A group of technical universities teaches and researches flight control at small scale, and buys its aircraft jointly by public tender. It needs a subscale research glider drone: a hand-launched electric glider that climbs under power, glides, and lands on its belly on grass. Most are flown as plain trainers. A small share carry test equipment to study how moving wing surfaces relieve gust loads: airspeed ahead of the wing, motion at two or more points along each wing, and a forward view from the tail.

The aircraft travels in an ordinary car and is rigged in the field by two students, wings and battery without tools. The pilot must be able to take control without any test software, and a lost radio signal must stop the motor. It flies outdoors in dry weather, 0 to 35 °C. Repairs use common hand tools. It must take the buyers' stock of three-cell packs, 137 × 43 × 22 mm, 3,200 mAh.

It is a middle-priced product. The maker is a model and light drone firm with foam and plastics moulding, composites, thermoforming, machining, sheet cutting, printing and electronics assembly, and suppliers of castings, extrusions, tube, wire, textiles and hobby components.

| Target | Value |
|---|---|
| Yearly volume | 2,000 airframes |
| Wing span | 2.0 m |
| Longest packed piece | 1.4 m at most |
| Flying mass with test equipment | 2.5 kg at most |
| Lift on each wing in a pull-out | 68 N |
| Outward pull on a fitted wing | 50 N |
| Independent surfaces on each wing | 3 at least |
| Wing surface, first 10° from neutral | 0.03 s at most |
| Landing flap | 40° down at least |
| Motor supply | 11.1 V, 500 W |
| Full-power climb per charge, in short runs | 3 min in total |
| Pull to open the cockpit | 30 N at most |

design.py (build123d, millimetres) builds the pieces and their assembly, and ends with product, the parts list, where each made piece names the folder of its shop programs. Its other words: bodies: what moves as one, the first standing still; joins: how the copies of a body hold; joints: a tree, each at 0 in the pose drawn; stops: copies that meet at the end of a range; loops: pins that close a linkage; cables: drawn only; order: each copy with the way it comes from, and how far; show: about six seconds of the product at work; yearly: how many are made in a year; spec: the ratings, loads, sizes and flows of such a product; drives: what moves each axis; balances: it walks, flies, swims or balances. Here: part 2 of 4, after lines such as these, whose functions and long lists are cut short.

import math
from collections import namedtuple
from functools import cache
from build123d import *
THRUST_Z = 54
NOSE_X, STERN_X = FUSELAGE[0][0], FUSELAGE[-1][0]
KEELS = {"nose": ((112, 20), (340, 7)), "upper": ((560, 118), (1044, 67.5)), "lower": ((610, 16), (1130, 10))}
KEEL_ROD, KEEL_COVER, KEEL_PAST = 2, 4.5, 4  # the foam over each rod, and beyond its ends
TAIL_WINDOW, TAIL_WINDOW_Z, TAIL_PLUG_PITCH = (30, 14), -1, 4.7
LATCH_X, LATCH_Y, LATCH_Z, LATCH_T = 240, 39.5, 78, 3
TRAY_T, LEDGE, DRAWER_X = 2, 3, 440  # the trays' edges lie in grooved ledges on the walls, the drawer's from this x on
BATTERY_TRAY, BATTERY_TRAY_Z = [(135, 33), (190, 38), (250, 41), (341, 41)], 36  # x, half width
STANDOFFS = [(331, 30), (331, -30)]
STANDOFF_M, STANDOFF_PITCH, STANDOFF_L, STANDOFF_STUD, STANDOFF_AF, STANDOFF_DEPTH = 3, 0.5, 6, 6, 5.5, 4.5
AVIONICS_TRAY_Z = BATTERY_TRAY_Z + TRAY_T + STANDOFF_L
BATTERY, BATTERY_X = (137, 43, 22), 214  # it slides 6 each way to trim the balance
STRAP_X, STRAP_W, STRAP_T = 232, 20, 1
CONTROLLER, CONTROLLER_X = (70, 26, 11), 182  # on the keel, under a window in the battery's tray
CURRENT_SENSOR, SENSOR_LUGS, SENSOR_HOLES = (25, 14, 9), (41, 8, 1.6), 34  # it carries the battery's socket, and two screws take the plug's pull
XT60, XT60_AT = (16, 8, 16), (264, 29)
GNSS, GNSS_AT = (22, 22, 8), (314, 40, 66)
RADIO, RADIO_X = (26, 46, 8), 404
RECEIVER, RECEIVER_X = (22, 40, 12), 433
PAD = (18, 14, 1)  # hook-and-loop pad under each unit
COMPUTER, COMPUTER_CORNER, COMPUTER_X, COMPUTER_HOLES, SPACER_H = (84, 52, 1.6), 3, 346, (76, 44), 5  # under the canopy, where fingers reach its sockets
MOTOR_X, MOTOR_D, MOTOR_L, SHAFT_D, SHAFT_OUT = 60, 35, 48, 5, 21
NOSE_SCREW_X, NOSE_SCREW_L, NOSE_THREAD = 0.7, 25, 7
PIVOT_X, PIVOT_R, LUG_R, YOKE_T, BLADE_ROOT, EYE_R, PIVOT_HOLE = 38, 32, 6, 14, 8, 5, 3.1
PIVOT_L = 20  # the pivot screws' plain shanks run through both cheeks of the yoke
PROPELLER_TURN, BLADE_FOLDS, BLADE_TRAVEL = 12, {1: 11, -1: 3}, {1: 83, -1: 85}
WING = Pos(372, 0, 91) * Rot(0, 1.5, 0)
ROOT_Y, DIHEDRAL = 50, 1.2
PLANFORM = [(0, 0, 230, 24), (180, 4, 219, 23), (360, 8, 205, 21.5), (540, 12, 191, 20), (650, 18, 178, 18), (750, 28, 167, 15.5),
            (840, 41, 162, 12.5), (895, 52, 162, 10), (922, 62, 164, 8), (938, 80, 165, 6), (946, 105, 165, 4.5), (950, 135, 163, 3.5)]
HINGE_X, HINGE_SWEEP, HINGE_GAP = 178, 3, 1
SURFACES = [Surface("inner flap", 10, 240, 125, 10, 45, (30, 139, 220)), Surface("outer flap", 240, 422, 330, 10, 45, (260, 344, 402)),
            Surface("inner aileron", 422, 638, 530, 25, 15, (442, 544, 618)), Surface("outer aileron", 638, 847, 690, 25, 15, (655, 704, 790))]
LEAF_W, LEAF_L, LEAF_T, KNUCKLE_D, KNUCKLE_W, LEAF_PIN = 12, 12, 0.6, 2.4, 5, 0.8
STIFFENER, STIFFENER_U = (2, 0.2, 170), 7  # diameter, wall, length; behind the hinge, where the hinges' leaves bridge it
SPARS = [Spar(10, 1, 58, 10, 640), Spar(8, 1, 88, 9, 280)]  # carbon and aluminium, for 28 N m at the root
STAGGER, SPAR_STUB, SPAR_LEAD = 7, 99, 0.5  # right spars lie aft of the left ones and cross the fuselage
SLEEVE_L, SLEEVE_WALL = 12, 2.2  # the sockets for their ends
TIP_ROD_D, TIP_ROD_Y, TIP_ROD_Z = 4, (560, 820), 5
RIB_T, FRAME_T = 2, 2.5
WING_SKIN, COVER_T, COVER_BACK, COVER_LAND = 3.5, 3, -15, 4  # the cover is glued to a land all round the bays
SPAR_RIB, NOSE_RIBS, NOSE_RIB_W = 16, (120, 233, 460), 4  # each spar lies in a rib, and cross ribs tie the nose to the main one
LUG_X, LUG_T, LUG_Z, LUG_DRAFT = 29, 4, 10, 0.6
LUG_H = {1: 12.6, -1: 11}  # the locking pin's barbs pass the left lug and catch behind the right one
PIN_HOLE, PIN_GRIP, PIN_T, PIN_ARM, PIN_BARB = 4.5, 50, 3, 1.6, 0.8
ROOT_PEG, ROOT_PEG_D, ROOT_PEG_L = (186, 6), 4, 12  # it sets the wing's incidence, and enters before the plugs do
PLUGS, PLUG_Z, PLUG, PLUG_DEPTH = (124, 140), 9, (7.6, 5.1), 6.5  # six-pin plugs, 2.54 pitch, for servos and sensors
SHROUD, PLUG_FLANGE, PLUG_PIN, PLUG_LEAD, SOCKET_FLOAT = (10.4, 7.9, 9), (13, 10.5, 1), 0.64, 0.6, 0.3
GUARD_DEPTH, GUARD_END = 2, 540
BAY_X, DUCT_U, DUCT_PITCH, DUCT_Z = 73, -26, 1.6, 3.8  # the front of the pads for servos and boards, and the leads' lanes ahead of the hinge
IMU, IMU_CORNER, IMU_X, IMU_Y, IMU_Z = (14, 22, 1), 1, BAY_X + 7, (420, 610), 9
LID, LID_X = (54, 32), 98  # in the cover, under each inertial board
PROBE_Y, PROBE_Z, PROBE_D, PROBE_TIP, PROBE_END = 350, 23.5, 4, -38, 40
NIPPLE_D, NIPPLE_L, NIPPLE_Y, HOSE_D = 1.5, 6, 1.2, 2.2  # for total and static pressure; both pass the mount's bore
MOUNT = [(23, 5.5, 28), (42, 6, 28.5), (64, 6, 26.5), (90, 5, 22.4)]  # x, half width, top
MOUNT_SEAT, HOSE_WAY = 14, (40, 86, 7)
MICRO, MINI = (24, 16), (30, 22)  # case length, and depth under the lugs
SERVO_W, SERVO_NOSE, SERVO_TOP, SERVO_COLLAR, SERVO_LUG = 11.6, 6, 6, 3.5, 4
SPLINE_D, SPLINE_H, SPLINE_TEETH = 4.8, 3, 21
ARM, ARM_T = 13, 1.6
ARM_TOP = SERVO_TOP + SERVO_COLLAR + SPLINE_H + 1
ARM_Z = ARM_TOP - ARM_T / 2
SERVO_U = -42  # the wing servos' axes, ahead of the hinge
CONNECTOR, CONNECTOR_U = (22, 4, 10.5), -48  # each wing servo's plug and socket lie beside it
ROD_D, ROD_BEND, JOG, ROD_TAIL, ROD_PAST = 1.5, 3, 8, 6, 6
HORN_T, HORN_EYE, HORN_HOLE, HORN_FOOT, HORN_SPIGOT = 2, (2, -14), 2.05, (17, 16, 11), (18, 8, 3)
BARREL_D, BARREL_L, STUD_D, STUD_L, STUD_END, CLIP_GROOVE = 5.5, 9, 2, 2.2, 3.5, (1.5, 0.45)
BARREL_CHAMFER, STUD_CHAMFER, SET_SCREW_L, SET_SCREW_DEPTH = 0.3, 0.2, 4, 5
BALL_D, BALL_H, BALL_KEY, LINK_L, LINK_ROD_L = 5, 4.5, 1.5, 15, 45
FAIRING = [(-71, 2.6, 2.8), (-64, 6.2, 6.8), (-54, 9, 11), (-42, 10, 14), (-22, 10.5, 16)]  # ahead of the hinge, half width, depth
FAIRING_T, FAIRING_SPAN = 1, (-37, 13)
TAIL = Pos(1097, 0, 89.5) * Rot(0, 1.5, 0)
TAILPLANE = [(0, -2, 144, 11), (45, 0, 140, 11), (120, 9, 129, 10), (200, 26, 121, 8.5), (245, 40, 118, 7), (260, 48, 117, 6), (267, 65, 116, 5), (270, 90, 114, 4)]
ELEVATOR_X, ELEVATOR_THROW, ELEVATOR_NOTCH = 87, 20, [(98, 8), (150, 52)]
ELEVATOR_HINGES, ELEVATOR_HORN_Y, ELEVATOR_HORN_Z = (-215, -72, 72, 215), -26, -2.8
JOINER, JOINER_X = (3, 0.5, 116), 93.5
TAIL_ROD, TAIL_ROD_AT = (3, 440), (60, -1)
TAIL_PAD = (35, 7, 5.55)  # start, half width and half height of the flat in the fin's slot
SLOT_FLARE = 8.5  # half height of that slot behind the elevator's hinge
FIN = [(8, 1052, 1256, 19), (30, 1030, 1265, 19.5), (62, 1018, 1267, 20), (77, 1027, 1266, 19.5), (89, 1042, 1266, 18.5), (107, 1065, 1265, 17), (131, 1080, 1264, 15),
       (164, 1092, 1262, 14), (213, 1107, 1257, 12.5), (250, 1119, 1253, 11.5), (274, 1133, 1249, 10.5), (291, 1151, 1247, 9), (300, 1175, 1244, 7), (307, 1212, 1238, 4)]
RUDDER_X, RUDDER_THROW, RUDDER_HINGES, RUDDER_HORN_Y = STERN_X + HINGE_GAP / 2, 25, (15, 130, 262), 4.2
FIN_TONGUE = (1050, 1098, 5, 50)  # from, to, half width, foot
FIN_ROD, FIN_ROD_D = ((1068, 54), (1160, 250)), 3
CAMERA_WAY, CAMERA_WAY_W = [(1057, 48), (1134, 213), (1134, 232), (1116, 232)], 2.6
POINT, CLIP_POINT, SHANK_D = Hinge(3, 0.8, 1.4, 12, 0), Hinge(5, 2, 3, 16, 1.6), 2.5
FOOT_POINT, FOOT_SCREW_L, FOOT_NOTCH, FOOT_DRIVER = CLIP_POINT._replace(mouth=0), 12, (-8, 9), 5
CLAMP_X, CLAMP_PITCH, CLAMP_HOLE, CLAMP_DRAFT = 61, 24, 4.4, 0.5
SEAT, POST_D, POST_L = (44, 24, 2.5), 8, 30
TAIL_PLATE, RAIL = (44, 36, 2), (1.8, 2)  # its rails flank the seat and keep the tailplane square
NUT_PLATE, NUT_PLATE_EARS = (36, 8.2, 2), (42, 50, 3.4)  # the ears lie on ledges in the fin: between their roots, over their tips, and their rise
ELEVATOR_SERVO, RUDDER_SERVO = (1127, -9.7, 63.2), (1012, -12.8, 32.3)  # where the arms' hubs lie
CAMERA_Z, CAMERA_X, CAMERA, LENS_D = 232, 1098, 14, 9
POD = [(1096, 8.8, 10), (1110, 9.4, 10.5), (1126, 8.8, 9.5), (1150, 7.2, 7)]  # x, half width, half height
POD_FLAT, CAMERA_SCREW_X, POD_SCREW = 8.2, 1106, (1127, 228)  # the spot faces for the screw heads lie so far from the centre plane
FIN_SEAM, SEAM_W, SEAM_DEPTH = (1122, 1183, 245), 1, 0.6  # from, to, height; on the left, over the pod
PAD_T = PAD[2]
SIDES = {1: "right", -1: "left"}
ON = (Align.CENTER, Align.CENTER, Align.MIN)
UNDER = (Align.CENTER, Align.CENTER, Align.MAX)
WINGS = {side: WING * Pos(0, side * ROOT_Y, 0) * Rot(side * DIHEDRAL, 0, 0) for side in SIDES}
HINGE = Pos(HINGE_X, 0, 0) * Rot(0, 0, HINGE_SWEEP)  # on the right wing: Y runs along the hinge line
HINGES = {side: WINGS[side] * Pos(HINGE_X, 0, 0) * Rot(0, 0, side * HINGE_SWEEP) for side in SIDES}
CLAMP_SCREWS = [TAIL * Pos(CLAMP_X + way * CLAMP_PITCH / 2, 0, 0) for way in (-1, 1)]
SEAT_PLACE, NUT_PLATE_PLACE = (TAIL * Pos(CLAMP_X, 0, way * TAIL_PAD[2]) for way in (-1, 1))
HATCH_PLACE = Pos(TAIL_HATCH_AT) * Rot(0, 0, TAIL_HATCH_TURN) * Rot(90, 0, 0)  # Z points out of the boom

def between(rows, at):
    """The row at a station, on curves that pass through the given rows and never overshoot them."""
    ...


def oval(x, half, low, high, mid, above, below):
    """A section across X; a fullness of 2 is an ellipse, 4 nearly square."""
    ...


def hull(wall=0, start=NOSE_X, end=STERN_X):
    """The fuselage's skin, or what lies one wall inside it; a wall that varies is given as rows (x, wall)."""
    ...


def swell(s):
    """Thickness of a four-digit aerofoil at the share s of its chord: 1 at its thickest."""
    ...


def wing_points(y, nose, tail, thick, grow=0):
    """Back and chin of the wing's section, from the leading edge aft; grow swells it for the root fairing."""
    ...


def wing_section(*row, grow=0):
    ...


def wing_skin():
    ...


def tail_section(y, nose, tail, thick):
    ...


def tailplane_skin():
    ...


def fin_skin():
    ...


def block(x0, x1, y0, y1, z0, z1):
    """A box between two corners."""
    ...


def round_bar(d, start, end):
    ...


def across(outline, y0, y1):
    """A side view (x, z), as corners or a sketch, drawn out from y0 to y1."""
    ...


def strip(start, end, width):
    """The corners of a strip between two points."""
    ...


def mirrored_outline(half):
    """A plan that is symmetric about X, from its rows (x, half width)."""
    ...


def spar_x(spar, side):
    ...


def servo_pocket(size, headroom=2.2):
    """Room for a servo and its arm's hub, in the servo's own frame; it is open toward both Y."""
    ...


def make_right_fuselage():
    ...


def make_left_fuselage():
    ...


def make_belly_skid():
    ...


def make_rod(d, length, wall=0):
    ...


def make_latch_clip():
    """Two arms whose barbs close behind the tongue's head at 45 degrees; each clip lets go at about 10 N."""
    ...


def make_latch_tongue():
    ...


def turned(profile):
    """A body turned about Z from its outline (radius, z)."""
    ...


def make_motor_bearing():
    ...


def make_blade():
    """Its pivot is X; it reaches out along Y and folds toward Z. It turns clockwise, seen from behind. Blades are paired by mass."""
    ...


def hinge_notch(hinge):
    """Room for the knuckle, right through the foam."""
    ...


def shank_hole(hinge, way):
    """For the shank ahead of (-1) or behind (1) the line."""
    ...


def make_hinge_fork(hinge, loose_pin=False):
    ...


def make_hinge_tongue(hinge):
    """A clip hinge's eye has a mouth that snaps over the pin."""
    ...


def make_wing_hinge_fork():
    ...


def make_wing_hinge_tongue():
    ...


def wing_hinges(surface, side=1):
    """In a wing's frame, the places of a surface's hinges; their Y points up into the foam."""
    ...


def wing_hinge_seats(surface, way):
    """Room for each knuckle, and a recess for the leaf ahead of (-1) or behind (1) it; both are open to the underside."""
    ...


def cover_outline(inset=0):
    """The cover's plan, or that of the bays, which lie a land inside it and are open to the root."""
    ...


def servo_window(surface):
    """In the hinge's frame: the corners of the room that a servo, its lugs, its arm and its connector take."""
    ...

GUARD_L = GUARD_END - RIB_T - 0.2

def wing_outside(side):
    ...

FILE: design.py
def wing_inside(side):
    """Every hollow that opens toward the underside."""
    rib = lambda x0, x1, y0, y1: block(x0, x1, y0, y1, -2, 40)
    with BuildPart() as bays:
        add(Solid.extrude(Pos(0, 0, -1) * Face(Wire.make_polygon(cover_outline(COVER_LAND))), (0, 0, 40)))
        add([rib(spar_x(spar, side) - SPAR_RIB / 2, spar_x(spar, side) + SPAR_RIB / 2, 0, spar.end + 12) for spar in SPARS], mode=Mode.SUBTRACT)
        add([rib(0, PLUGS[0] - 10, 0, 16), rib(0, spar_x(SPARS[0], -side) + SPAR_RIB / 2, TIP_ROD_Y[0] - 4, 900)], mode=Mode.SUBTRACT)
        add([rib(0, BAY_X, y - NOSE_RIB_W / 2, y + NOSE_RIB_W / 2) for y in NOSE_RIBS] + [rib(0, BAY_X, PROBE_Y - 8, PROBE_Y + 8)], mode=Mode.SUBTRACT)
        add(rib(BAY_X, spar_x(SPARS[1], side) + 40, NOSE_RIBS[1] - NOSE_RIB_W / 2, NOSE_RIBS[1] + NOSE_RIB_W / 2), mode=Mode.SUBTRACT)
        pads = [HINGE * rib(-110 if k else -76, u1 + 4, v0 - 4, v1 + 4) for k, (u0, u1, v0, v1) in enumerate(map(servo_window, SURFACES))]
        add([pad & rib(BAY_X if k < 3 else 0, 250, 0, 900) for k, pad in enumerate(pads)], mode=Mode.SUBTRACT)
        add([block(SPARS[0].x, IMU_X + IMU[0] / 2 + 1, y - IMU[1] / 2 - 1, y + IMU[1] / 2 + 1, IMU_Z, 40) for y in IMU_Y], mode=Mode.SUBTRACT)
        add(Pos(0, 0, -WING_SKIN) * wing_skin(), mode=Mode.INTERSECT)
    hollows = [bays.part, Solid.extrude(Pos(0, 0, -1) * Face(Wire.make_polygon(cover_outline())), (0, 0, COVER_T + 1))]
    channels = [(spar.d, spar_x(spar, side), spar.z, RIB_T, spar.end, 1) for spar in SPARS] + [(TIP_ROD_D, spar_x(SPARS[0], -side), TIP_ROD_Z, TIP_ROD_Y[0] - 0.2, TIP_ROD_Y[1], -1)]
    for d, x, z, start, end, mouth in channels:
        with BuildSketch() as channel:
            with Locations((x, z - 5)):
                SlotCenterToCenter(10, d + 0.1, rotation=90)
        hollows.append(across(channel.sketch, start, end + 0.2) & block(0, 250, 0, 900, mouth, 40))
    for surface in SURFACES:
        case = HINGE * Plane((SERVO_U, surface.servo - ARM_Z, 0), x_dir=(1, 0, 0), z_dir=(0, 1, 0)).location
        (length, thick, high), u, wall = CONNECTOR, CONNECTOR_U - SERVO_U, -MICRO[1] - CONNECTOR[1] - 0.2
        connector = block(u - length / 2 - 0.1, u + length / 2 + 0.1, -high - 0.1, 0, wall, -MICRO[1])
        lead = block(SERVO_NOSE - MICRO[0] - 8, u, -9, 0, wall, 6.5 - MICRO[1]), block(u, SERVO_NOSE + 12, -9, 0, wall, wall + thick)
        hollows += [case * (p & block(-40, 40, -SERVO_W, -1, -40, 40)) for p in (*servo_pocket(MICRO), connector, *lead)] + wing_hinge_seats(surface, -1)
    if side > 0:
        hollows.append(block(BAY_X + 1, HOSE_WAY[1], PROBE_Y - HOSE_WAY[2] / 2, PROBE_Y + HOSE_WAY[2] / 2, 10, 17.7))
    return hollows


def make_wing(side):
    with BuildPart() as wing:
        add(wing_outside(side))
        add(wing_inside(side), mode=Mode.SUBTRACT)
        if side < 0:
            mirror(about=Plane.XZ, mode=Mode.REPLACE)
    return wing.part


def make_right_wing():
    return make_wing(1)


def make_left_wing():
    return make_wing(-1)


def make_wing_cover():
    """A flat foam sheet over spars, bays and leads; turned over, it fits the left wing."""
    with BuildPart() as cover:
        with BuildSketch():
            Polygon(*cover_outline(), align=None)
            with Locations(*[(LID_X, y) for y in IMU_Y]):
                Rectangle(*LID, mode=Mode.SUBTRACT)
        extrude(amount=COVER_T)
        add([HINGE * block(*servo_window(surface), -1, 10) for surface in SURFACES], mode=Mode.SUBTRACT)
    return cover.part


def make_sensor_lid():
    with BuildPart() as lid:
        with BuildSketch():
            Rectangle(*LID)
        extrude(amount=COVER_T)
    return lid.part


def horn_station(surface):
    return surface.servo + HORN_T / 2 + 0.1


def surface_inside(surface):
    """The groove for the stiffener, the pocket for the horn and the seats for the hinges."""
    middle, (d, _, length), (x, wide, deep) = (surface.start + surface.end) / 2, STIFFENER, HORN_SPIGOT
    return [HINGE * block(STIFFENER_U - d / 2 - 0.02, STIFFENER_U + d / 2 + 0.02, middle - length / 2 - 0.2, middle + length / 2 + 0.2, -1, LEAF_T + d + 0.05),
            HINGE * block(x - wide / 2, x + wide / 2, horn_station(surface) - HORN_T / 2, horn_station(surface) + HORN_T / 2, -1, deep), *wing_hinge_seats(surface, 1)]


@cache
def right_surface(surface):
    lean = 20 * math.tan(math.radians(surface.up - 1))  # room to rise
    with BuildPart() as flap:
        add(wing_skin())
        add(HINGE * across([(HINGE_GAP / 2, -2), (90, -2), (90, 20), (HINGE_GAP / 2 + lean, 20), (HINGE_GAP / 2, 1)], surface.start + HINGE_GAP / 2, surface.end - HINGE_GAP / 2), mode=Mode.INTERSECT)
        add(surface_inside(surface), mode=Mode.SUBTRACT)
    return flap.part


def make_surface(surface, side):
    with BuildPart() as flap:
        add(right_surface(surface))
        if side < 0:
            mirror(about=Plane.XZ, mode=Mode.REPLACE)
    return flap.part


def make_stiffener():
    return make_rod(STIFFENER[0], STIFFENER[2], STIFFENER[1])


def make_spar(spar):
    """The end that crosses the fuselage lies at z = 0, and is chamfered to find its holes."""
    with BuildPart() as tube:
        add(make_rod(spar.d, spar.end + SPAR_STUB, spar.wall))
        chamfer(tube.faces().sort_by(Axis.Z)[0].outer_wire().edges(), SPAR_LEAD)
    return tube.part


def make_main_spar():
    return make_spar(SPARS[0])


def make_rear_spar():
    return make_spar(SPARS[1])


def guard_outline():
    """The nose of the wing's section half way along the guard."""
    row = between(PLANFORM, GUARD_END / 2)
    section = wing_section(*row)
    nose = Vector(wing_points(*row)[0][0])
    cuts = [sorted(v.Z - nose.Z for v in section.intersect(Plane.YZ.offset(nose.X + GUARD_DEPTH * (k / 5) ** 2))) for k in range(1, 6)]
    depths = [GUARD_DEPTH * (k / 5) ** 2 for k in range(1, 6)]
    return [(0, 0), *[(round(x, 2), round(z[0], 2)) for x, z in zip(depths, cuts)], *[(round(x, 2), round(z[-1], 2)) for x, z in zip(depths[::-1], cuts[::-1])]]


def make_leading_edge_guard():
    with BuildPart() as guard:
        with BuildSketch():
            Polygon(*guard_outline(), align=None)
        extrude(amount=GUARD_L, dir=(0, 0, 1))
    return guard.part


def root_plate(y0, y1):
    return Solid.extrude(Face(wing_section(y0, *PLANFORM[0][1:])), (0, y1 - y0, 0))


def plug_windows(size, play, y0, y1):
    return [block(x - size[0] / 2 - play, x + size[0] / 2 + play, y0, y1, PLUG_Z - size[1] / 2 - play, PLUG_Z + size[1] / 2 + play) for x in PLUGS]


def socket_recesses():
    """In a root frame: the sockets' flanges bear on their floors."""
    return plug_windows(PLUG_FLANGE, SOCKET_FLOAT, -PLUG_FLANGE[2], 0)


PIN_Z = LUG_Z / math.cos(math.radians(DIHEDRAL)) - ROOT_Y * math.tan(math.radians(DIHEDRAL))  # in the frame WING


def lug_x(side):
    return LUG_X + side * LUG_T / 2


def lug_hole(side):
    """Where the locking pin passes a wing's lug, in the right wing's frame."""
    return (WINGS[1].inverse() * WING * Pos(lug_x(side), 0, PIN_Z)).position


def make_root_rib(side, drilled=True):
    with BuildPart() as rib:
        add(root_plate(0, RIB_T))
        with BuildSketch(Plane.XZ):
            with Locations((lug_x(side), LUG_Z)):
                RectangleRounded(LUG_T, LUG_H[side], 1)
        extrude(amount=ROOT_Y + 7, taper=LUG_DRAFT)  # the lug reaches past the centre line
        r = ROOT_PEG_D / 2
        add(Plane((ROOT_PEG[0], 0, ROOT_PEG[1]), z_dir=(0, -1, 0)) * turned([(0, 0), (r, 0), (r - 0.1, ROOT_PEG_L - 2), (r - 1, ROOT_PEG_L), (0, ROOT_PEG_L)]))
        add(plug_windows(SHROUD, 0.05, -1, 5) + plug_windows(PLUG_FLANGE, 0.05, -1, PLUG_FLANGE[2]), mode=Mode.SUBTRACT)
        add([round_bar(spar.d + 0.1, (spar_x(spar, side), -1, spar.z), (spar_x(spar, side), 5, spar.z)) for spar in SPARS], mode=Mode.SUBTRACT)
        if drilled:
            add(round_bar(PIN_HOLE, lug_hole(side) - Vector(5, 0, 0), lug_hole(side) + Vector(5, 0, 0)), mode=Mode.SUBTRACT)
        if side < 0:
            mirror(about=Plane.XZ, mode=Mode.REPLACE)
    return rib.part


def make_right_root_rib():
    return make_root_rib(1)


def make_left_root_rib():
    return make_root_rib(-1)


def sleeve_mouth(spar, side):
    """Where the other wing's spar enters its socket in the right frame."""
    return Vector(spar_x(spar, -side), -SLEEVE_L, spar.z - 2 * ROOT_Y * math.sin(math.radians(DIHEDRAL)) + SLEEVE_L * math.tan(math.radians(2 * DIHEDRAL)))


def sleeve_bore(spar, side):
    """It widens from its mouth by the angle between the wings, so that the spar bears all along its floor."""
    r = spar.d / 2 + 0.1
    return Solid.make_cone(r, r + SLEEVE_L * math.tan(math.radians(2 * DIHEDRAL)), SLEEVE_L, Plane(sleeve_mouth(spar, side), z_dir=(0, 1, 0)))


def make_root_frame(side):
    """It takes its own wing's spars, and the ends of the other wing's in two sleeves."""
    with BuildPart() as frame:
        add(root_plate(-FRAME_T, 0))
        with BuildSketch(Plane.XZ.offset(FRAME_T)):
            with Locations((sum(PLUGS) / 2, PLUG_Z)):
                RectangleRounded(PLUGS[1] - PLUGS[0] + 13, 9.4, 1.5)  # a collar round the sockets, which locates the frame
                Rectangle(PLUGS[1] - PLUGS[0] + 10, 6.4, mode=Mode.SUBTRACT)
        extrude(amount=1.5, taper=1)
        add(plug_windows(PLUG, SOCKET_FLOAT, -FRAME_T, 0) + socket_recesses(), mode=Mode.SUBTRACT)
        add(round_bar(ROOT_PEG_D + 0.2, (ROOT_PEG[0], -6, ROOT_PEG[1]), (ROOT_PEG[0], 1, ROOT_PEG[1])), mode=Mode.SUBTRACT)
        add(block(lug_x(side) - LUG_T / 2 - 0.2, lug_x(side) + LUG_T / 2 + 0.2, -6, 1, LUG_Z - LUG_H[side] / 2 - 0.2, LUG_Z + LUG_H[side] / 2 + 0.2), mode=Mode.SUBTRACT)
        for spar in SPARS:
            mouth, r = Plane(sleeve_mouth(spar, side), z_dir=(0, 1, 0)), spar.d / 2 + 0.1
            add(Solid.make_cone(r + SLEEVE_WALL - 0.15, r + SLEEVE_WALL, SLEEVE_L - FRAME_T, mouth))
            add([sleeve_bore(spar, side), Solid.make_cone(r + SPAR_LEAD, r, SPAR_LEAD, mouth)], mode=Mode.SUBTRACT)
            add(round_bar(2 * r, (spar_x(spar, side), -6, spar.z), (spar_x(spar, side), 1, spar.z)), mode=Mode.SUBTRACT)
        if side < 0:
            mirror(about=Plane.XZ, mode=Mode.REPLACE)
    return frame.part


def make_right_root_frame():
    return make_root_frame(1)


def make_left_root_frame():
    return make_root_frame(-1)


LUG_LEAN = ROOT_Y * math.tan(math.radians(LUG_DRAFT))  # by which each face of a lug has drawn in at the pin


def make_locking_pin():
    """Along Z from its shoulder: a solid pin takes the wings' pull, and two arms snap over the second lug."""
    r, arm, past = PIN_HOLE / 2 - 0.05, round(LUG_H[1] / 2 - LUG_LEAN + 0.1, 1), round(2 * (LUG_T - LUG_LEAN) + 0.1, 1)
    half = [(1.5, 5 - PIN_GRIP), (1.5, -11), (4, -7), (arm + PIN_ARM, -7), (arm + PIN_ARM, past + 3.5), (arm + 0.4, past + 3.5), (arm - PIN_BARB, past + 1), (arm - PIN_BARB, past + 0.6),
            (arm, past), (arm, -4), (3.8, -4), (3.8, 0)]
    with BuildPart() as pin:
        with BuildSketch(Plane.YZ):
            Polygon(*half, *[(-y, z) for y, z in half[::-1]], align=None)
            with Locations((0, -PIN_GRIP)):
                Circle(7)
                Circle(4, mode=Mode.SUBTRACT)  # a ring to pull it by
        extrude(amount=PIN_T / 2, both=True)
        add(turned([(0, -3), (PIN_T / 2, -3), (r, -1), (r, past + 1), (r - 1, past + 5), (0, past + 5)]))
    return pin.part


def plug_pins():
    return GridLocations(2.54, 2.54, 3, 2)


def make_root_plug():
    """Its pins lie in a shroud inside the wing; Z points inboard."""
    with BuildPart() as plug:
        Box(*SHROUD, align=UNDER)
        Box(*PLUG_FLANGE, align=UNDER)
        Box(PLUG[0] + 0.2, PLUG[1] + 0.2, PLUG_DEPTH, align=UNDER, mode=Mode.SUBTRACT)
        chamfer(plug.faces().sort_by(Axis.Z)[-1].inner_wires()[0].edges(), PLUG_LEAD)
        with plug_pins():
            with Locations((0, 0, -SHROUD[2] - 3)):
                Box(PLUG_PIN, PLUG_PIN, SHROUD[2] + 1, align=ON)
    return plug.part


def make_root_socket():
    """Its nose finds the shroud before the pins reach their funnels; behind these, the contacts close on the pins."""
    nose = PLUG_DEPTH - 0.2
    with BuildPart() as socket:
        with Locations((0, 0, -nose)):
            Box(*PLUG, nose + 5, align=ON)
        chamfer(socket.edges().group_by(Axis.Z)[0], PLUG_LEAD / 2)
        Box(*PLUG_FLANGE, align=ON)
        with plug_pins():
            with Locations((0, 0, -nose)):
                Box(PLUG_PIN, PLUG_PIN, nose - 1, align=ON, mode=Mode.SUBTRACT)
                Cone(0.9, 0.3, 0.9, align=ON, mode=Mode.SUBTRACT)
            with Locations((0, 0, 5)):
                Box(0.6, 0.4, 3, align=ON)
    return socket.part


def fairing_blister(wall=0):
    start, end = FAIRING[0][0] + 1.5 * wall, FAIRING[-1][0] + wall
    rows = [between(FAIRING, start + (end - start) * k / 10) for k in range(11)]
    return Solid.make_loft([Wire([Edge.make_ellipse(depth - wall, half - wall, Plane((u, 0, 0.3), x_dir=(0, 0, 1), z_dir=(1, 0, 0)))]) for u, half, depth in rows])


def make_fairing(side):
    """A lid for a wing servo, with a blister over its arm that is open aft."""
    with BuildPart() as fairing:
        with BuildSketch():
            with Locations(((FAIRING[0][0] - 2 + FAIRING[-1][0]) / 2, sum(FAIRING_SPAN) / 2)):
                RectangleRounded(FAIRING[-1][0] - FAIRING[0][0] + 2, FAIRING_SPAN[1] - FAIRING_SPAN[0], 2)
        extrude(amount=-FAIRING_T)
        add(fairing_blister())
        split(bisect_by=Plane.XY, keep=Keep.BOTTOM)
        add(fairing_blister(FAIRING_T), mode=Mode.SUBTRACT)
        if side < 0:
            mirror(about=Plane.XZ, mode=Mode.REPLACE)
    return fairing.part


def make_right_fairing():
    return make_fairing(1)


def make_left_fairing():
    return make_fairing(-1)


def make_probe_mount():
    with BuildPart() as mount:
        add(Pos(0, PROBE_Y, 0) * Solid.make_loft([oval(x, half, 8, top, 17, 3, 3) for x, half, top in MOUNT]))
        add(wing_skin(), mode=Mode.SUBTRACT)
        add(block(MOUNT[0][0], HOSE_WAY[0], PROBE_Y - 4, PROBE_Y + 4, MOUNT_SEAT, 22))  # its foot is let into the wing
        add(round_bar(PROBE_D + 0.3, (0, PROBE_Y, PROBE_Z), (PROBE_END, PROBE_Y, PROBE_Z)), mode=Mode.SUBTRACT)
        add(across([(PROBE_END, 10), (HOSE_WAY[1] - 10, 10), (HOSE_WAY[1] - 10, 22), (PROBE_END + 10, 25.6), (PROBE_END, 25.6)], PROBE_Y - 3.2, PROBE_Y + 3.2), mode=Mode.SUBTRACT)
    return mount.part


def make_probe():
    length = PROBE_END - PROBE_TIP
    with BuildPart() as probe:
        add(turned([(0, 12), (0.6, 12), (0.6, 0), (1, 0), (PROBE_D / 2, 4), (PROBE_D / 2, length), (0, length)]))
        with Locations((0, 0, 20)):
            Cylinder(0.3, 6, rotation=(0, 90, 0), mode=Mode.SUBTRACT)
        with BuildSketch(Plane.XY.offset(length)):
            with GridLocations(2 * NIPPLE_Y, 0, 2, 1):
                Circle(NIPPLE_D / 2)
                Circle(NIPPLE_D / 2 - 0.25, mode=Mode.SUBTRACT)
        extrude(amount=NIPPLE_L)
    return probe.part


# ======== Servos and linkages ========

def spline_teeth(z):
    return Pos(0, 0, z) * Face(Wire.make_polygon([Vector(SPLINE_D / 2 - 0.25 * (k % 2), 0).rotate(Axis.Z, k * 180 / SPLINE_TEETH) for k in range(2 * SPLINE_TEETH)]))


def make_servo_case(size=MICRO):
    """Z is the output's axis, and the lugs stand on z = 0."""
    length, down = size
    middle = SERVO_NOSE - length / 2
    with BuildPart() as case:
        with BuildSketch(Plane.XY.offset(-down)):
            with Locations((middle, 0)):
                RectangleRounded(length, SERVO_W, 0.6)
        extrude(amount=down + SERVO_TOP)
        with BuildSketch():
            with Locations((middle, 0)):
                Rectangle(length + 2 * SERVO_LUG, SERVO_W)
                with GridLocations(length + SERVO_LUG, 0, 2, 1):
                    Circle(1, mode=Mode.SUBTRACT)
        extrude(amount=2)
        with Locations((0, 0, SERVO_TOP)):
            Cylinder(5.5, SERVO_COLLAR, align=ON)
            with Locations((-6.5, 0)):
                Cylinder(2.8, SERVO_COLLAR, align=ON)
        with Locations((0, 0, SERVO_TOP + SERVO_COLLAR)):
            Cylinder(SPLINE_D / 2 + 0.05, 5, align=UNDER, mode=Mode.SUBTRACT)
    return case.part


SPLINE_Z = SERVO_TOP + SERVO_COLLAR + 0.5


def make_servo_output():
    with BuildPart() as output:
        with Locations((0, 0, SPLINE_Z)):
            Cylinder(SPLINE_D / 2, 5.4, align=UNDER)
        extrude(spline_teeth(SPLINE_Z), SPLINE_H - 0.5, dir=(0, 0, 1))
        with Locations((0, 0, ARM_TOP - 1)):
            Hole(1, 4)
    return output.part


def make_servo_arm(hole=ROD_D + 0.05):
    with BuildPart() as arm:
        with Locations((0, 0, SPLINE_Z)):
            Cylinder(3.6, ARM_TOP - SPLINE_Z, align=ON)
        with BuildSketch(Plane.XY.offset(ARM_TOP - ARM_T)):
            Polygon((0, -3), (ARM, -2.1), (ARM, 2.1), (0, 3), align=None)
            with Locations((ARM, 0)):
                Circle(2.1)
            with Locations((ARM, 0), (ARM - 3.5, 0), (ARM - 7, 0)):
                Circle(hole / 2, mode=Mode.SUBTRACT)
        extrude(amount=ARM_T)
        extrude(spline_teeth(SPLINE_Z), SPLINE_H - 0.5, dir=(0, 0, 1), mode=Mode.SUBTRACT)
        Hole(1.1, 20)
    return arm.part


def make_pushrod(length):
    """A Z-bend through the servo's arm at the origin; the barrel clamps it one length along X."""
    with BuildPart() as rod:
        with BuildLine() as path:
            FilletPolyline((-ROD_TAIL, JOG / 2), (0, JOG / 2), (0, -JOG / 2), (length + ROD_PAST, -JOG / 2), radius=ROD_BEND)
        with BuildSketch(Plane(path.line @ 0, z_dir=path.line % 0)):
            Circle(ROD_D / 2)
        sweep()
    return rod.part


def make_wing_pushrod():
    return make_pushrod(WING_LINKS[0].length)


def make_rudder_pushrod():
    return make_pushrod(RUDDER_LINK.length)


def make_horn(drilled=True):
    """The hinge is Z; the foot lies on y = 0, and a spigot goes into the foam."""
    (x, y), (foot_x, foot_l, foot_w), (spigot_x, spigot_l, spigot_h) = HORN_EYE, HORN_FOOT, HORN_SPIGOT
    with BuildPart() as horn:
        with BuildSketch():
            Polygon((foot_x - 6, 0), (x - 2, y + 2), (x + 2, y - 2), (foot_x + 6, 0), align=None)
            with Locations((spigot_x, 0)):
                Rectangle(spigot_l, spigot_h, align=(Align.CENTER, Align.MIN))
            with Locations(HORN_EYE):
                Circle(3)
                if drilled:
                    Circle(HORN_HOLE / 2, mode=Mode.SUBTRACT)
        extrude(amount=HORN_T / 2, both=True)
        with BuildSketch():
            with Locations((foot_x, 0)):
                Rectangle(foot_l, 1.5, align=(Align.CENTER, Align.MAX))
        extrude(amount=foot_w / 2, both=True, taper=0.6)
    return horn.part


def make_barrel():
    """Its stud turns in the horn behind an E-clip; a set screw clamps the rod in the cross hole."""
    groove_r, groove_w = CLIP_GROOVE[0] / 2, CLIP_GROOVE[1]
    tapped = BARREL_L - SET_SCREW_DEPTH
    with BuildPart() as barrel:
        add(turned([(0, -STUD_END), (STUD_D / 2 - STUD_CHAMFER, -STUD_END), (STUD_D / 2, STUD_CHAMFER - STUD_END), (STUD_D / 2, -STUD_L - groove_w), (groove_r, -STUD_L - groove_w),
                    (groove_r, -STUD_L), (STUD_D / 2, -STUD_L), (STUD_D / 2, 0), (BARREL_D / 2, 0), (BARREL_D / 2, BARREL_L - BARREL_CHAMFER), (BARREL_D / 2 - BARREL_CHAMFER, BARREL_L),
                    (1.5, BARREL_L), (1.5, tapped), (1.25, tapped), (1.25, tapped - 1), (0, tapped - 1.75)]))
        with Locations((0, 0, JOG / 2)):
            Cylinder(ROD_D / 2 + 0.05, 8, rotation=(0, 90, 0), mode=Mode.SUBTRACT)
    return barrel.part


def make_link_ball():
    """The ball's centre is the origin; its M2 stud points to -Z, and a key turns it by its crown."""
    with BuildPart() as ball:
        Sphere(BALL_D / 2)
        add(turned([(0, 0), (1.1, 0), (1.1, 1 - BALL_H), (2, 1 - BALL_H), (2, -BALL_H), (1, -BALL_H), (1, -BALL_H - 4.5), (0, -BALL_H - 4.5)]))
        with BuildSketch(Plane.XY.offset(BALL_D / 2)):
            RegularPolygon(BALL_KEY / 2, 6, major_radius=False)
        extrude(amount=-2, mode=Mode.SUBTRACT)
    return ball.part


def make_link_socket():
    with BuildPart() as socket:
        Cylinder(3.8, 2.6)
        add(round_bar(3.8, (3.4, 0, 0), (LINK_L, 0, 0)))
        Sphere(BALL_D / 2 + 0.03, mode=Mode.SUBTRACT)
        add(round_bar(2, (LINK_L - 9, 0, 0), (LINK_L, 0, 0)), mode=Mode.SUBTRACT)
    return socket.part


def make_link_rod():
    with BuildPart() as rod:
        Cylinder(1, LINK_ROD_L, align=UNDER)
    return rod.part


# ======== Tail ========

def hinged_side(hinge_x, throw):
    """In section, what lies behind a hinge line, with the bevels that let it swing both ways."""
    nose, rake = hinge_x + HINGE_GAP / 2, 20 * math.tan(math.radians(throw + 2))
    return [(nose, 1.5), (nose, -1.5), (nose + rake, -21.5), (nose + 100, -21.5), (nose + 100, 21.5), (nose + rake, 21.5)]


def tail_hinge_cuts(hinge, places, way, drilled):
    """Notches for the hinges' knuckles, and the holes for their shanks ahead of (-1) or behind (1) the line."""
    return [at * hinge_notch(hinge) for at in places] + [at * shank_hole(hinge, way) for at in places if drilled]


ELEVATOR_HINGE_PLACES = [Pos(ELEVATOR_X, y, 0) * Rot(90, 0, 0) for y in ELEVATOR_HINGES]  # in the frame TAIL
FOOT_HINGE, *CLIP_HINGES = [Pos(RUDDER_X, 0, z) for z in RUDDER_HINGES]
ELEVATOR_HORN = Pos(ELEVATOR_X, ELEVATOR_HORN_Y, ELEVATOR_HORN_Z) * Rot(90, 0, 0)  # in the frame TAIL


def foot_hinge_notch():
    """Room for the knuckle, the screw's head below it and the nut above."""
    reach = hinge_notch(FOOT_POINT).bounding_box().max.X
    return FOOT_HINGE * block(-reach, reach, -20, 20, *FOOT_NOTCH)


def horn_seat():
    """A flat for the horn's foot and a pocket for its spigot, in the horn's frame."""
    (foot_x, foot_l, foot_w), (x, wide, deep) = HORN_FOOT, HORN_SPIGOT
    return [block(foot_x - foot_l / 2 - 0.2, foot_x + foot_l / 2 + 0.2, -8, 0, -foot_w / 2 - 0.2, foot_w / 2 + 0.2), block(x - wide / 2, x + wide / 2, -1, deep, -HORN_T / 2, HORN_T / 2)]


def tail_screw_grid():
    return GridLocations(CLAMP_PITCH, 0, 2, 1)


def tailplane_inside():
    (d, length), (x, z) = TAIL_ROD, TAIL_ROD_AT
    return [block(x - d / 2 - 0.02, x + d / 2 + 0.02, -length / 2 - 0.2, length / 2 + 0.2, -8, z + d / 2)]


def make_tailplane(drilled=True):
    start, half_w, half_h = TAIL_PAD
    with BuildPart() as tailplane:
        add(tailplane_skin())
        add(block(start, ELEVATOR_X, -half_w, half_w, 0, half_h))
        add(block(ELEVATOR_X - HINGE_GAP / 2, 200, -300, 300, -20, 20), mode=Mode.SUBTRACT)
        add(tailplane_inside() + tail_hinge_cuts(POINT, ELEVATOR_HINGE_PLACES, -1, drilled), mode=Mode.SUBTRACT)
        with Locations((CLAMP_X, 0, TAIL_PLATE[2] - half_h)):
            Box(TAIL_PLATE[0] + 0.2, TAIL_PLATE[1] + 0.2, 5, align=UNDER, mode=Mode.SUBTRACT)
            with tail_screw_grid():
                Cylinder(POST_D / 2 + 0.05, 12, align=ON, mode=Mode.SUBTRACT)
    return tailplane.part


def elevator_inside():
    d, _, length = JOINER
    return [block(JOINER_X - d / 2 - 0.02, JOINER_X + d / 2 + 0.02, -length / 2 - 0.2, length / 2 + 0.2, -8, 0.4)] + [ELEVATOR_HORN * cut for cut in horn_seat()]


def make_elevator(drilled=True):
    with BuildPart() as elevator:
        add(across(hinged_side(ELEVATOR_X, ELEVATOR_THROW), -300, 300))
        with BuildSketch():
            Polygon(*mirrored_outline(ELEVATOR_NOTCH), align=None)  # room for the rudder
        extrude(amount=20, both=True, mode=Mode.SUBTRACT)
        add(tailplane_skin(), mode=Mode.INTERSECT)
        add(elevator_inside() + tail_hinge_cuts(POINT, ELEVATOR_HINGE_PLACES, 1, drilled), mode=Mode.SUBTRACT)
    return elevator.part


def make_elevator_joiner():
    return make_rod(JOINER[0], JOINER[2], JOINER[1])


def nut_plate_underside(past=0):
    """Half of it, from the middle out: (x, z)."""
    root, tip, rise = NUT_PLATE_EARS
    return [(NUT_PLATE[0] / 2, 0), (root / 2, rise), (tip / 2 + past, rise)]


def both_ends(half):
    """An outline that is the same at both ends, from its corners (x, z) at one."""
    return half + [(-x, z) for x, z in half[::-1]]


def fin_inside():
    """Grooves for the rod, the camera's cable and the seat's posts, and a pocket for the nut plate, all in the right side."""
    grooves = [across(strip(*FIN_ROD, FIN_ROD_D + 0.04), -FIN_ROD_D / 2, 15)]
    grooves += [across(strip(a, b, CAMERA_WAY_W), -CAMERA_WAY_W / 2, 15) for a, b in zip(CAMERA_WAY, CAMERA_WAY[1:])]
    grooves += [round_bar(d, (px, -CAMERA_WAY_W / 2, pz), (px, 15, pz)) for d, (px, pz) in zip((4, 9), CAMERA_WAY[1:])]
    with BuildSketch() as notch:
        with Locations((0, 10)):
            SlotCenterToCenter(20, POST_D + 0.6, rotation=90)
    grooves += [at * Pos(0, 0, -TAIL_PAD[2] - 1) * Solid.extrude(notch.sketch.face(), (0, 0, -POST_L)) for at in CLAMP_SCREWS]
    pocket = [(NUT_PLATE[0] / 2, -1), *nut_plate_underside(0.1), (NUT_PLATE_EARS[1] / 2 + 0.1, NUT_PLATE_EARS[2] + NUT_PLATE[2])]
    return grooves + [NUT_PLATE_PLACE * across(both_ends(pocket), -NUT_PLATE[1] / 2, 15)]

def fin_seam():
    """A fine line along the left side."""
    start, end, z = FIN_SEAM
    _, nose, tail, thick = between(FIN, z)
    floor = [(x, SEAM_DEPTH - thick * swell((x - nose) / (tail - nose)) / 2) for x in (start + (end - start) * (k / 8) ** 2 for k in range(9))]
    with BuildSketch(Plane.XY.offset(z - SEAM_W / 2)) as seam:
        with BuildLine():
            Spline(*floor)
            Polyline(floor[-1], (end, -15), (start, -15), floor[0])
        make_face()
    return Solid.extrude(seam.sketch.face(), (0, 0, SEAM_W))


def make_fin(drilled=True):
    start, _, half_h = TAIL_PAD
    x0, x1, half_w, foot = FIN_TONGUE
    with BuildPart() as fin:
        add(fin_skin())
        add(block(900, STERN_X - 0.01, -20, 20, 55, 320), mode=Mode.INTERSECT)
        add(hull(), mode=Mode.SUBTRACT)
        add(block(x0, x1, -half_w, half_w, foot, 80))
        # the tailplane slides into a slot from behind, which flares where the elevator swings
        nose = Solid.extrude(Face(tail_section(-15, *TAILPLANE[0][1:])), (0, 30, 0))
        slot = [(start - 1, half_h), (ELEVATOR_X, half_h), (ELEVATOR_X + 10, SLOT_FLARE), (120, SLOT_FLARE)]
        add([TAIL * nose, TAIL * across(mirrored_outline(slot), -15, 15)], mode=Mode.SUBTRACT)
        add(block(CAMERA_X, CAMERA_X + CAMERA + 6, -15, 15, CAMERA_Z - CAMERA / 2 - 0.2, CAMERA_Z + CAMERA / 2 + 0.2), mode=Mode.SUBTRACT)
        add([SEAT_PLACE * block(-SEAT[0] / 2 - 0.1, SEAT[0] / 2 + 0.1, -15, 15, -SEAT[2], 1), fin_seam()], mode=Mode.SUBTRACT)
        add(fin_inside() + tail_hinge_cuts(CLIP_POINT, CLIP_HINGES, -1, drilled), mode=Mode.SUBTRACT)
        if drilled:
            add([at * round_bar(CLAMP_HOLE, (0, 0, half_h), (0, 0, half_h + 12)) for at in CLAMP_SCREWS] + [pod_screw_hole()], mode=Mode.SUBTRACT)
    return fin.part


def rudder_inside():
    return [RUDDER_LINK.horn * cut for cut in horn_seat()]


def make_rudder(drilled=True):
    with BuildPart() as rudder:
        add(fin_skin())
        with BuildSketch():
            Polygon(*hinged_side(RUDDER_X, RUDDER_THROW), align=None)
        extrude(amount=320, dir=(0, 0, 1), mode=Mode.INTERSECT)
        add([*rudder_inside(), foot_hinge_notch(), *tail_hinge_cuts(CLIP_POINT, [FOOT_HINGE, *CLIP_HINGES], 1, drilled)], mode=Mode.SUBTRACT)
    return rudder.part


def make_tail_seat():
    """The tailplane lies on z = 0. Two hollow posts reach down through the fin into the fuselage, and the screws' heads bear on their ends."""
    lean = POST_L * math.tan(math.radians(CLAMP_DRAFT))
    with BuildPart() as seat:
        with BuildSketch():
            RectangleRounded(*SEAT[:2], 3)
        extrude(amount=-SEAT[2])
        with Locations((0, 0, -POST_L)):
            with tail_screw_grid():
                Cone(POST_D / 2, POST_D / 2 + lean, POST_L, align=ON)
        add(seat_bores(), mode=Mode.SUBTRACT)
    return seat.part


def seat_bores():
    lean = POST_L * math.tan(math.radians(CLAMP_DRAFT))
    return [at * Solid.make_cone(CLAMP_HOLE / 2, CLAMP_HOLE / 2 + lean, POST_L, Plane.XY.offset(-POST_L)) for at in tail_screw_grid().local_locations]


def plate_bores():
    return [at * Solid.make_cone(CLAMP_HOLE / 2 + 0.1, CLAMP_HOLE / 2, 2 * TAIL_PAD[2]) for at in tail_screw_grid().local_locations]


def make_tailplane_plate():
    """It lies on the seat at z = 0; its two sleeves reach through the tailplane to the nut plate."""
    with BuildPart() as plate:
        with BuildSketch():
            RectangleRounded(*TAIL_PLATE[:2], 2)
        extrude(amount=TAIL_PLATE[2])
        with tail_screw_grid():
            Cone(POST_D / 2, POST_D / 2 - 0.1, 2 * TAIL_PAD[2], align=ON)
        with BuildSketch():
            with GridLocations(0, SEAT[1] + 0.2 + RAIL[0], 1, 2):
                SlotOverall(TAIL_PLATE[0] - 2, RAIL[0])
        extrude(amount=-RAIL[1], taper=1)
        add(plate_bores(), mode=Mode.SUBTRACT)
    return plate.part


def make_nut_plate():
    """It bears on the tailplane's sleeves at z = 0, and its ears hold the fin down. Ribs across it hold two M4 nuts by their flats."""
    (length, wide, thick), (root, tip, rise) = NUT_PLATE, NUT_PLATE_EARS
    with BuildPart() as plate:
        with BuildSketch(Plane.XZ):
            Polygon(*both_ends([*nut_plate_underside(), (tip / 2, rise + thick), (root / 2 - 1, rise + thick), (length / 2 - 1, thick)]), align=None)
        extrude(amount=wide / 2, both=True)
        with BuildSketch(Plane.XY.offset(thick)):
            with tail_screw_grid():
                with GridLocations(7.1 + 1.8, 0, 2, 1):
                    Rectangle(1.8, wide)
        extrude(amount=rise, taper=1)
        with tail_screw_grid():
            Hole(CLAMP_HOLE / 2)
    return plate.part


def pod_screw_hole():
    return round_bar(2.2, (POD_SCREW[0], -15, POD_SCREW[1]), (POD_SCREW[0], 15, POD_SCREW[1]))


def make_camera_pod():
    with BuildPart() as pod:
        add(Solid.make_loft([oval(x, half, CAMERA_Z - high, CAMERA_Z + high, CAMERA_Z, 4.5, 4.5) for x, half, high in POD]))
        add(fin_skin(), mode=Mode.SUBTRACT)
        add(block(CAMERA_X, CAMERA_X + CAMERA + 4, -CAMERA / 2 - 0.15, CAMERA / 2 + 0.15, CAMERA_Z - 20, CAMERA_Z + CAMERA / 2 + 0.15), mode=Mode.SUBTRACT)  # open below
        add(round_bar(LENS_D + 0.4, (POD[0][0] - 1, 0, CAMERA_Z), (CAMERA_X, 0, CAMERA_Z)), mode=Mode.SUBTRACT)
        add([pod_screw_hole(), round_bar(2.4, (CAMERA_SCREW_X, -15, CAMERA_Z), (CAMERA_SCREW_X, 15, CAMERA_Z))], mode=Mode.SUBTRACT)
        add([round_bar(5, (x, side * POD_FLAT, z), (x, side * 15, z)) for x, z in (POD_SCREW, (CAMERA_SCREW_X, CAMERA_Z)) for side in SIDES], mode=Mode.SUBTRACT)
    return pod.part


CAMERA_THREADS = [[(side * x, 0, CAMERA_SCREW_X - CAMERA_X) for x in (CAMERA / 2, CAMERA / 2 - 3.5)] for side in SIDES]  # M2, one in each side


def make_camera():
    with BuildPart() as camera:
        Box(CAMERA, CAMERA, CAMERA - 2, align=ON)
        Cylinder(LENS_D / 2, 3, align=UNDER)
        with Locations((0, 0, -3)):
            Cylinder(LENS_D / 2 - 1.2, 0.4, align=ON, mode=Mode.SUBTRACT)
        add([round_bar(2, *ends) for ends in CAMERA_THREADS], mode=Mode.SUBTRACT)
    return camera.part


# ======== Electrical units and standard parts ========

def make_unit(size, corner=2):
    """A unit in its case or shrink sleeve."""
    with BuildPart() as unit:
        Box(*size, align=ON)
        fillet(unit.edges().filter_by(Axis.X), corner)
    return unit.part


def make_current_sensor():
    with BuildPart() as sensor:
        add(make_unit(CURRENT_SENSOR, 1))
        with BuildSketch():
            SlotOverall(*SENSOR_LUGS[:2])
            with GridLocations(SENSOR_HOLES, 0, 2, 1):
                Circle(1.6, mode=Mode.SUBTRACT)
        extrude(amount=SENSOR_LUGS[2])
    return sensor.part


def make_pad(size=PAD):
    with BuildPart() as pad:
        Box(*size, align=ON)
    return pad.part


def make_battery_strap():
    with BuildPart() as strap:
        with BuildSketch(Plane.YZ):
            with Locations((0, (BATTERY[2] + PAD_T - TRAY_T) / 2)):
                RectangleRounded(BATTERY[1] + 2 * STRAP_T, BATTERY[2] + PAD_T + TRAY_T + 2 * STRAP_T, STRAP_T + 0.3)
                RectangleRounded(BATTERY[1], BATTERY[2] + PAD_T + TRAY_T, 0.3, mode=Mode.SUBTRACT)
        extrude(amount=STRAP_W / 2, both=True)
    return strap.part


def xt60_outline(less=0):
    x, y = XT60[0] / 2 - less, XT60[1] / 2 - less
    return Face(Wire.make_polygon([(-x, -y), (x - 2.5, -y), (x, 2.5 - y), (x, y - 2.5), (x - 2.5, y), (-x, y)]))


def make_xt60_socket():
    with BuildPart() as socket:
        extrude(xt60_outline(), XT60[2])
        extrude(Pos(0, 0, XT60[2] - 8) * xt60_outline(1), 8, mode=Mode.SUBTRACT)
        with GridLocations(7.2, 0, 2, 1):
            Cylinder(1.75, XT60[2] - 1, align=ON)
    return socket.part


def make_xt60_plug():
    with BuildPart() as plug:
        extrude(xt60_outline(), 20)
        chamfer(plug.edges().group_by(Axis.Z)[-1], 1)
        extrude(xt60_outline(1), -7.8)
        with GridLocations(7.2, 0, 2, 1):
            Cylinder(1.75, 8, align=UNDER, mode=Mode.SUBTRACT)
    return plug.part


def make_flight_computer():
    with BuildPart() as board:
        with BuildSketch():
            RectangleRounded(*COMPUTER[:2], COMPUTER_CORNER)
            with GridLocations(*COMPUTER_HOLES, 2, 2):
                Circle(1.6, mode=Mode.SUBTRACT)
        extrude(amount=COMPUTER[2])
    return board.part


def make_inertial_board():
    with BuildPart() as board:
        with BuildSketch():
            RectangleRounded(*IMU[:2], IMU_CORNER)
        extrude(amount=IMU[2])
    return board.part


def make_servo_connector():
    """A three-pole plug, pushed home in its socket's shroud."""
    length, thick, high = CONNECTOR
    with BuildPart() as connector:
        with Locations((0, 0, high / 2)):
            Box(length, 2.6, 7.9)
            with Locations((2, 0)):
                Box(length - 4, thick, high)
    return connector.part


def make_screw(d, length, head_d, head_h, socket=0, crown=0.55):
    with BuildPart() as screw:
        Cylinder(head_d / 2, head_h, align=ON)
        fillet(screw.edges().group_by(Axis.Z)[-1], head_h * crown)
        Cylinder(d / 2, length, align=UNDER)
        with BuildSketch(Plane.XY.offset(head_h)):
            if socket:
                RegularPolygon(socket / 2, 6, major_radius=False)
            else:
                Rectangle(0.5 * head_d, 0.12 * head_d)
                Rectangle(0.12 * head_d, 0.5 * head_d)
        extrude(amount=-head_h / 2, mode=Mode.SUBTRACT)
    return screw.part


def make_nose_screw():
    with BuildPart() as screw:
        add(turned([(0, 0), (2.8, 0), (1.5, -1.3), (1.5, -NOSE_SCREW_L), (0, -NOSE_SCREW_L)]))
        Box(6, 0.8, 0.7, align=UNDER, mode=Mode.SUBTRACT)
    return screw.part


def make_set_screw():
    with BuildPart() as screw:
        Cylinder(1.5, SET_SCREW_L, align=UNDER)
        chamfer(screw.edges().group_by(Axis.Z)[0], 0.35)
        with BuildSketch():
            RegularPolygon(0.75, 6, major_radius=False)
        extrude(amount=-1.2, mode=Mode.SUBTRACT)
    return screw.part


def make_nut(d, flats, height, collar=0):
    with BuildPart() as nut:
        with BuildSketch():
            RegularPolygon(flats / 2, 6, major_radius=False)
        extrude(amount=height)
        if collar:
            Cylinder(0.45 * flats, height + collar, align=ON)
        Hole(d / 2)
    return nut.part


def make_standoff():
    with BuildPart() as standoff:
        Cylinder(0.59 * STANDOFF_AF, STANDOFF_L, align=ON)
        chamfer(standoff.edges().filter_by(GeomType.CIRCLE), 0.08 * STANDOFF_AF)  # turned ends, which cut the hexagon's corners
        with BuildSketch():
            RegularPolygon(STANDOFF_AF / 2, 6, major_radius=False, rotation=30)
        extrude(amount=STANDOFF_L, mode=Mode.INTERSECT)
        with Locations((0, 0, STANDOFF_L)):
            Cylinder(STANDOFF_M / 2, STANDOFF_DEPTH, align=UNDER, mode=Mode.SUBTRACT)  # female thread, at its major diameter
        Cylinder(STANDOFF_M / 2 - 0.65 * STANDOFF_PITCH, 1.5 * STANDOFF_PITCH, align=UNDER)  # undercut
        with Locations((0, 0, -1.5 * STANDOFF_PITCH)):
            Cylinder(STANDOFF_M / 2, STANDOFF_STUD - 1.5 * STANDOFF_PITCH, align=UNDER)  # stud
        chamfer(standoff.edges().group_by(Axis.Z)[0], 0.6 * STANDOFF_PITCH)
    return standoff.part


def make_e_clip():
    with BuildPart() as clip:
        with BuildSketch():
            Circle(2)
            Circle(CLIP_GROOVE[0] / 2, mode=Mode.SUBTRACT)
            with Locations((1.5, 0)):
                Rectangle(3, 1.3, mode=Mode.SUBTRACT)
        extrude(amount=0.4)
    return clip.part


# ======== Places ========

def point(frame, *xyz):
    return (frame * Pos(*xyz)).position


def heading(frame, *xyz):
    return point(frame, *xyz) - frame.position


def place(origin, z_dir, x_dir=None):
    return Plane(origin, x_dir=x_dir, z_dir=z_dir).location


Link = namedtuple("Link", "case arm rod barrel horn hub tip eye shaft stud along down length")


def linkage(hub, shaft, aft, down, hinge, hand=1):
    """A servo whose arm points down from hub, its rod, and the horn whose foot is level with hinge. The barrel's stud points along the shaft, or against it (hand -1)."""
    hub, shaft, aft, down, hinge = map(Vector, (hub, shaft, aft, down, hinge))
    tip, eye, stud = hub + down * ARM, hinge + aft * HORN_EYE[0] - down * HORN_EYE[1], shaft * hand
    along = (eye - tip).normalized()
    return Link(place(hub - shaft * ARM_Z, shaft, aft), place(hub - shaft * ARM_Z, shaft, down), place(tip, along.cross(stud), along), place(eye, -stud, along),
                place(hinge + stud * (HORN_T / 2 + 0.1), down.cross(aft), aft), hub, tip, eye, shaft, stud, along, down, (eye - tip).length)


WING_SURFACES = [(side, surface) for side in SIDES for surface in SURFACES]
WING_LINKS = [linkage(point(HINGES[side], SERVO_U, side * surface.servo, SERVO_W / 2), heading(HINGES[side], 0, side, 0), heading(HINGES[side], 1, 0, 0),
                      heading(HINGES[side], 0, 0, -1), point(HINGES[side], 0, side * surface.servo, 0)) for side, surface in WING_SURFACES]
RUDDER_LINK = linkage(RUDDER_SERVO, (0, 0, -1), (1, 0, 0), (0, 1, 0), (RUDDER_X, RUDDER_HORN_Y, RUDDER_SERVO[2]), hand=-1)  # its set screw is driven from below
RUDDER_ROD_Z = RUDDER_SERVO[2] - JOG / 2
LINKS = [*WING_LINKS, RUDDER_LINK]

ELEVATOR_CASE = Pos(ELEVATOR_SERVO) * Pos(0, 0, -ARM_Z)
ELEVATOR_ARM = ELEVATOR_CASE * Rot(0, 0, -90)
LINK_BALLS = [ELEVATOR_ARM * Pos(ARM, 0, ARM_TOP + BALL_H), TAIL * ELEVATOR_HORN * Pos(*HORN_EYE, HORN_T / 2 + BALL_H)]
LINK_WAY = (LINK_BALLS[1].position - LINK_BALLS[0].position).normalized()
LINK_SOCKETS = [place(ball.position, LINK_WAY.cross(heading(ball, 0, 0, 1)).cross(LINK_WAY), LINK_WAY * way) for ball, way in zip(LINK_BALLS, (1, -1))]
LINK_ROD = place((LINK_BALLS[0].position + LINK_BALLS[1].position + LINK_WAY * LINK_ROD_L) / 2, LINK_WAY)
LINK_NUTS = [ball * Pos(0, 0, -BALL_H - grip) * Rot(180, 0, 0) for ball, grip in zip(LINK_BALLS, (ARM_T, HORN_T))]

SHAFT = place((0, 0, THRUST_Z), (1, 0, 0), (0, 0, -1))
MOTOR = SHAFT * Pos(0, 0, MOTOR_X)
PROPELLER = SHAFT * Rot(0, 0, PROPELLER_TURN)
PIVOTS = {side: PROPELLER * Rot(0, 0, 90 - 90 * side) * Pos(0, PIVOT_R, PIVOT_X) for side in SIDES}
BLADES = {side: PIVOTS[side] * Rot(BLADE_FOLDS[side], 0, 0) for side in SIDES}
PIVOT_SCREWS = {side: PIVOTS[side] * Rot(0, 90, 0) for side in SIDES}  # each is the other turned half round the shaft, so that heads and nuts balance

BATTERY_DECK, AVIONICS_DECK = BATTERY_TRAY_Z + TRAY_T, AVIONICS_TRAY_Z + TRAY_T
COMPUTER_POSTS = [Pos(COMPUTER_X, 0, AVIONICS_DECK) * corner for corner in GridLocations(*COMPUTER_HOLES, 2, 2).local_locations]
TRAY_POSTS = [Pos(x, y, BATTERY_DECK) for x, y in STANDOFFS]
KEEL_START, KEEL_END = (Vector(x + way * KEEL_PAST, 0, z + KEEL_COVER) for (x, z), way in zip(KEELS["nose"], (-1, 1)))
KEEL_WAY = (KEEL_END - KEEL_START).normalized()
PADS = {"Speed controller": place(KEEL_START + KEEL_WAY * (CONTROLLER_X - KEEL_START.X), KEEL_WAY.cross(Vector(0, 1, 0)), KEEL_WAY),
        "Telemetry radio": Pos(RADIO_X, 0, AVIONICS_DECK), "Receiver": Pos(RECEIVER_X, 0, AVIONICS_DECK), "Satellite receiver": place(GNSS_AT, (0, -1, 0), (1, 0, 0))}
ON_PAD = Pos(0, 0, PAD_T)
SENSOR = Pos(*XT60_AT, BATTERY_DECK)
SENSOR_POSTS = [SENSOR * Pos(way * SENSOR_HOLES / 2, 0, 0) for way in (-1, 1)]
XT60_SOCKET = SENSOR * Pos(0, 0, CURRENT_SENSOR[2])
TAIL_PLUGS = {name: HATCH_PLACE * Pos(0, TAIL_WINDOW_Z + k * TAIL_PLUG_PITCH, 0) * Rot(0, 180, 0) for k, name in enumerate(("elevator", "rudder", "camera"), -1)}
WING_HINGE_PLACES = [WINGS[side] * at for side, surface in WING_SURFACES for at in wing_hinges(surface, side)]
LATCHES = [Pos(LATCH_X, side * LATCH_Y, LATCH_Z) * Rot(90, 0, 0) for side in SIDES]
ROOT_PLUGS = [WINGS[side] * place((x, 0, PLUG_Z), (0, -side, 0), (1, 0, 0)) for side in SIDES for x in PLUGS]
IMUS = [WINGS[side] * Pos(IMU_X, side * y, IMU_Z) * Rot(0, 180, 0) * Rot(0, 0, 90 - 90 * side) for side in SIDES for y in IMU_Y]
LOCKING_PIN = WING * place((LUG_X - LUG_T + LUG_LEAN - 0.05, 0, PIN_Z), (1, 0, 0), (0, 1, 0))
COVERS = [WINGS[1], WINGS[-1] * Pos(0, 0, COVER_T) * Rot(180, 0, 0)]


def spar_place(spar, side):
    return WINGS[side] * place((spar_x(spar, side), -side * SPAR_STUB, spar.z), (0, side, 0))


def laid_rod(ends, d, side=1):
    """A rod between two points: (x, y, z) on that side, or (x, z) in the centre plane."""
    start, end = (Vector(at[0], side * at[1] if len(at) > 2 else 0, at[-1]) for at in ends)
    return place(start, end - start) * make_rod(d, math.floor((end - start).length))


def surface_middle(side, surface):
    return HINGES[side] * Pos(0, side * (surface.start + surface.end) / 2, 0)


if __name__ == "__main__":
    servo_case, servo_output, servo_arm, pushrod, horn, barrel = make_servo_case(), make_servo_output(), make_servo_arm(), make_wing_pushrod(), make_horn(), make_barrel()
    cover, guard, stiffener, main_spar, rear_spar = make_wing_cover(), make_leading_edge_guard(), make_stiffener(), make_main_spar(), make_rear_spar()
    fairings, clip_fork, clip_tongue = {side: make_fairing(side) for side in SIDES}, make_hinge_fork(CLIP_POINT), make_hinge_tongue(CLIP_POINT)
    blade, clip, tongue, pad, imu, plug, socket = make_blade(), make_latch_clip(), make_latch_tongue(), make_pad(), make_inertial_board(), make_root_plug(), make_root_socket()
    fork, hinge_tongue, ball, ball_socket, bearing = make_hinge_fork(POINT), make_hinge_tongue(POINT), make_link_ball(), make_link_socket(), make_motor_bearing()
    wing_fork, wing_tongue = make_wing_hinge_fork(), make_wing_hinge_tongue()
    lid, connector, tip_rod = make_sensor_lid(), make_servo_connector(), make_rod(TIP_ROD_D, TIP_ROD_Y[1] - TIP_ROD_Y[0])
    arm_screw, motor_screw, pivot_screw = make_screw(2, 4, 4, 1.6), make_screw(3, 8, 5.7, 1.65, 2, crown=0.8), make_screw(3, PIVOT_L, 5.5, 3, 2.5, crown=0.1)
    board_screw, tray_screw, sensor_screw, tail_screw = make_screw(3, 14, 5.6, 2.4), make_screw(3, 6, 5.6, 2.4), make_screw(3, 8, 5.6, 2.4), make_screw(4, 50, 8, 3.1)
    m2_nut, m3_nut, m4_nut, lock_nut = make_nut(2, 4, 1.6, 0.6), make_nut(3, 5.5, 2.4), make_nut(4, 7, 3.2), make_nut(3, 5.5, 2.4, 1.6)
    set_screw, e_clip, spacer, standoff = make_set_screw(), make_e_clip(), make_rod(6, SPACER_H, 1.4), make_standoff()
    assembly = Compound(children=[
        Location() * make_left_fuselage(),  # Left fuselage-1
        Location() * make_right_fuselage(),  # Right fuselage-1
        Location() * make_belly_skid(),  # Belly skid-1
        laid_rod(KEELS["nose"], KEEL_ROD),  # Nose rod-1
        laid_rod(KEELS["upper"], KEEL_ROD),  # Upper boom rod-1
        laid_rod(KEELS["lower"], KEEL_ROD),  # Lower boom rod-1
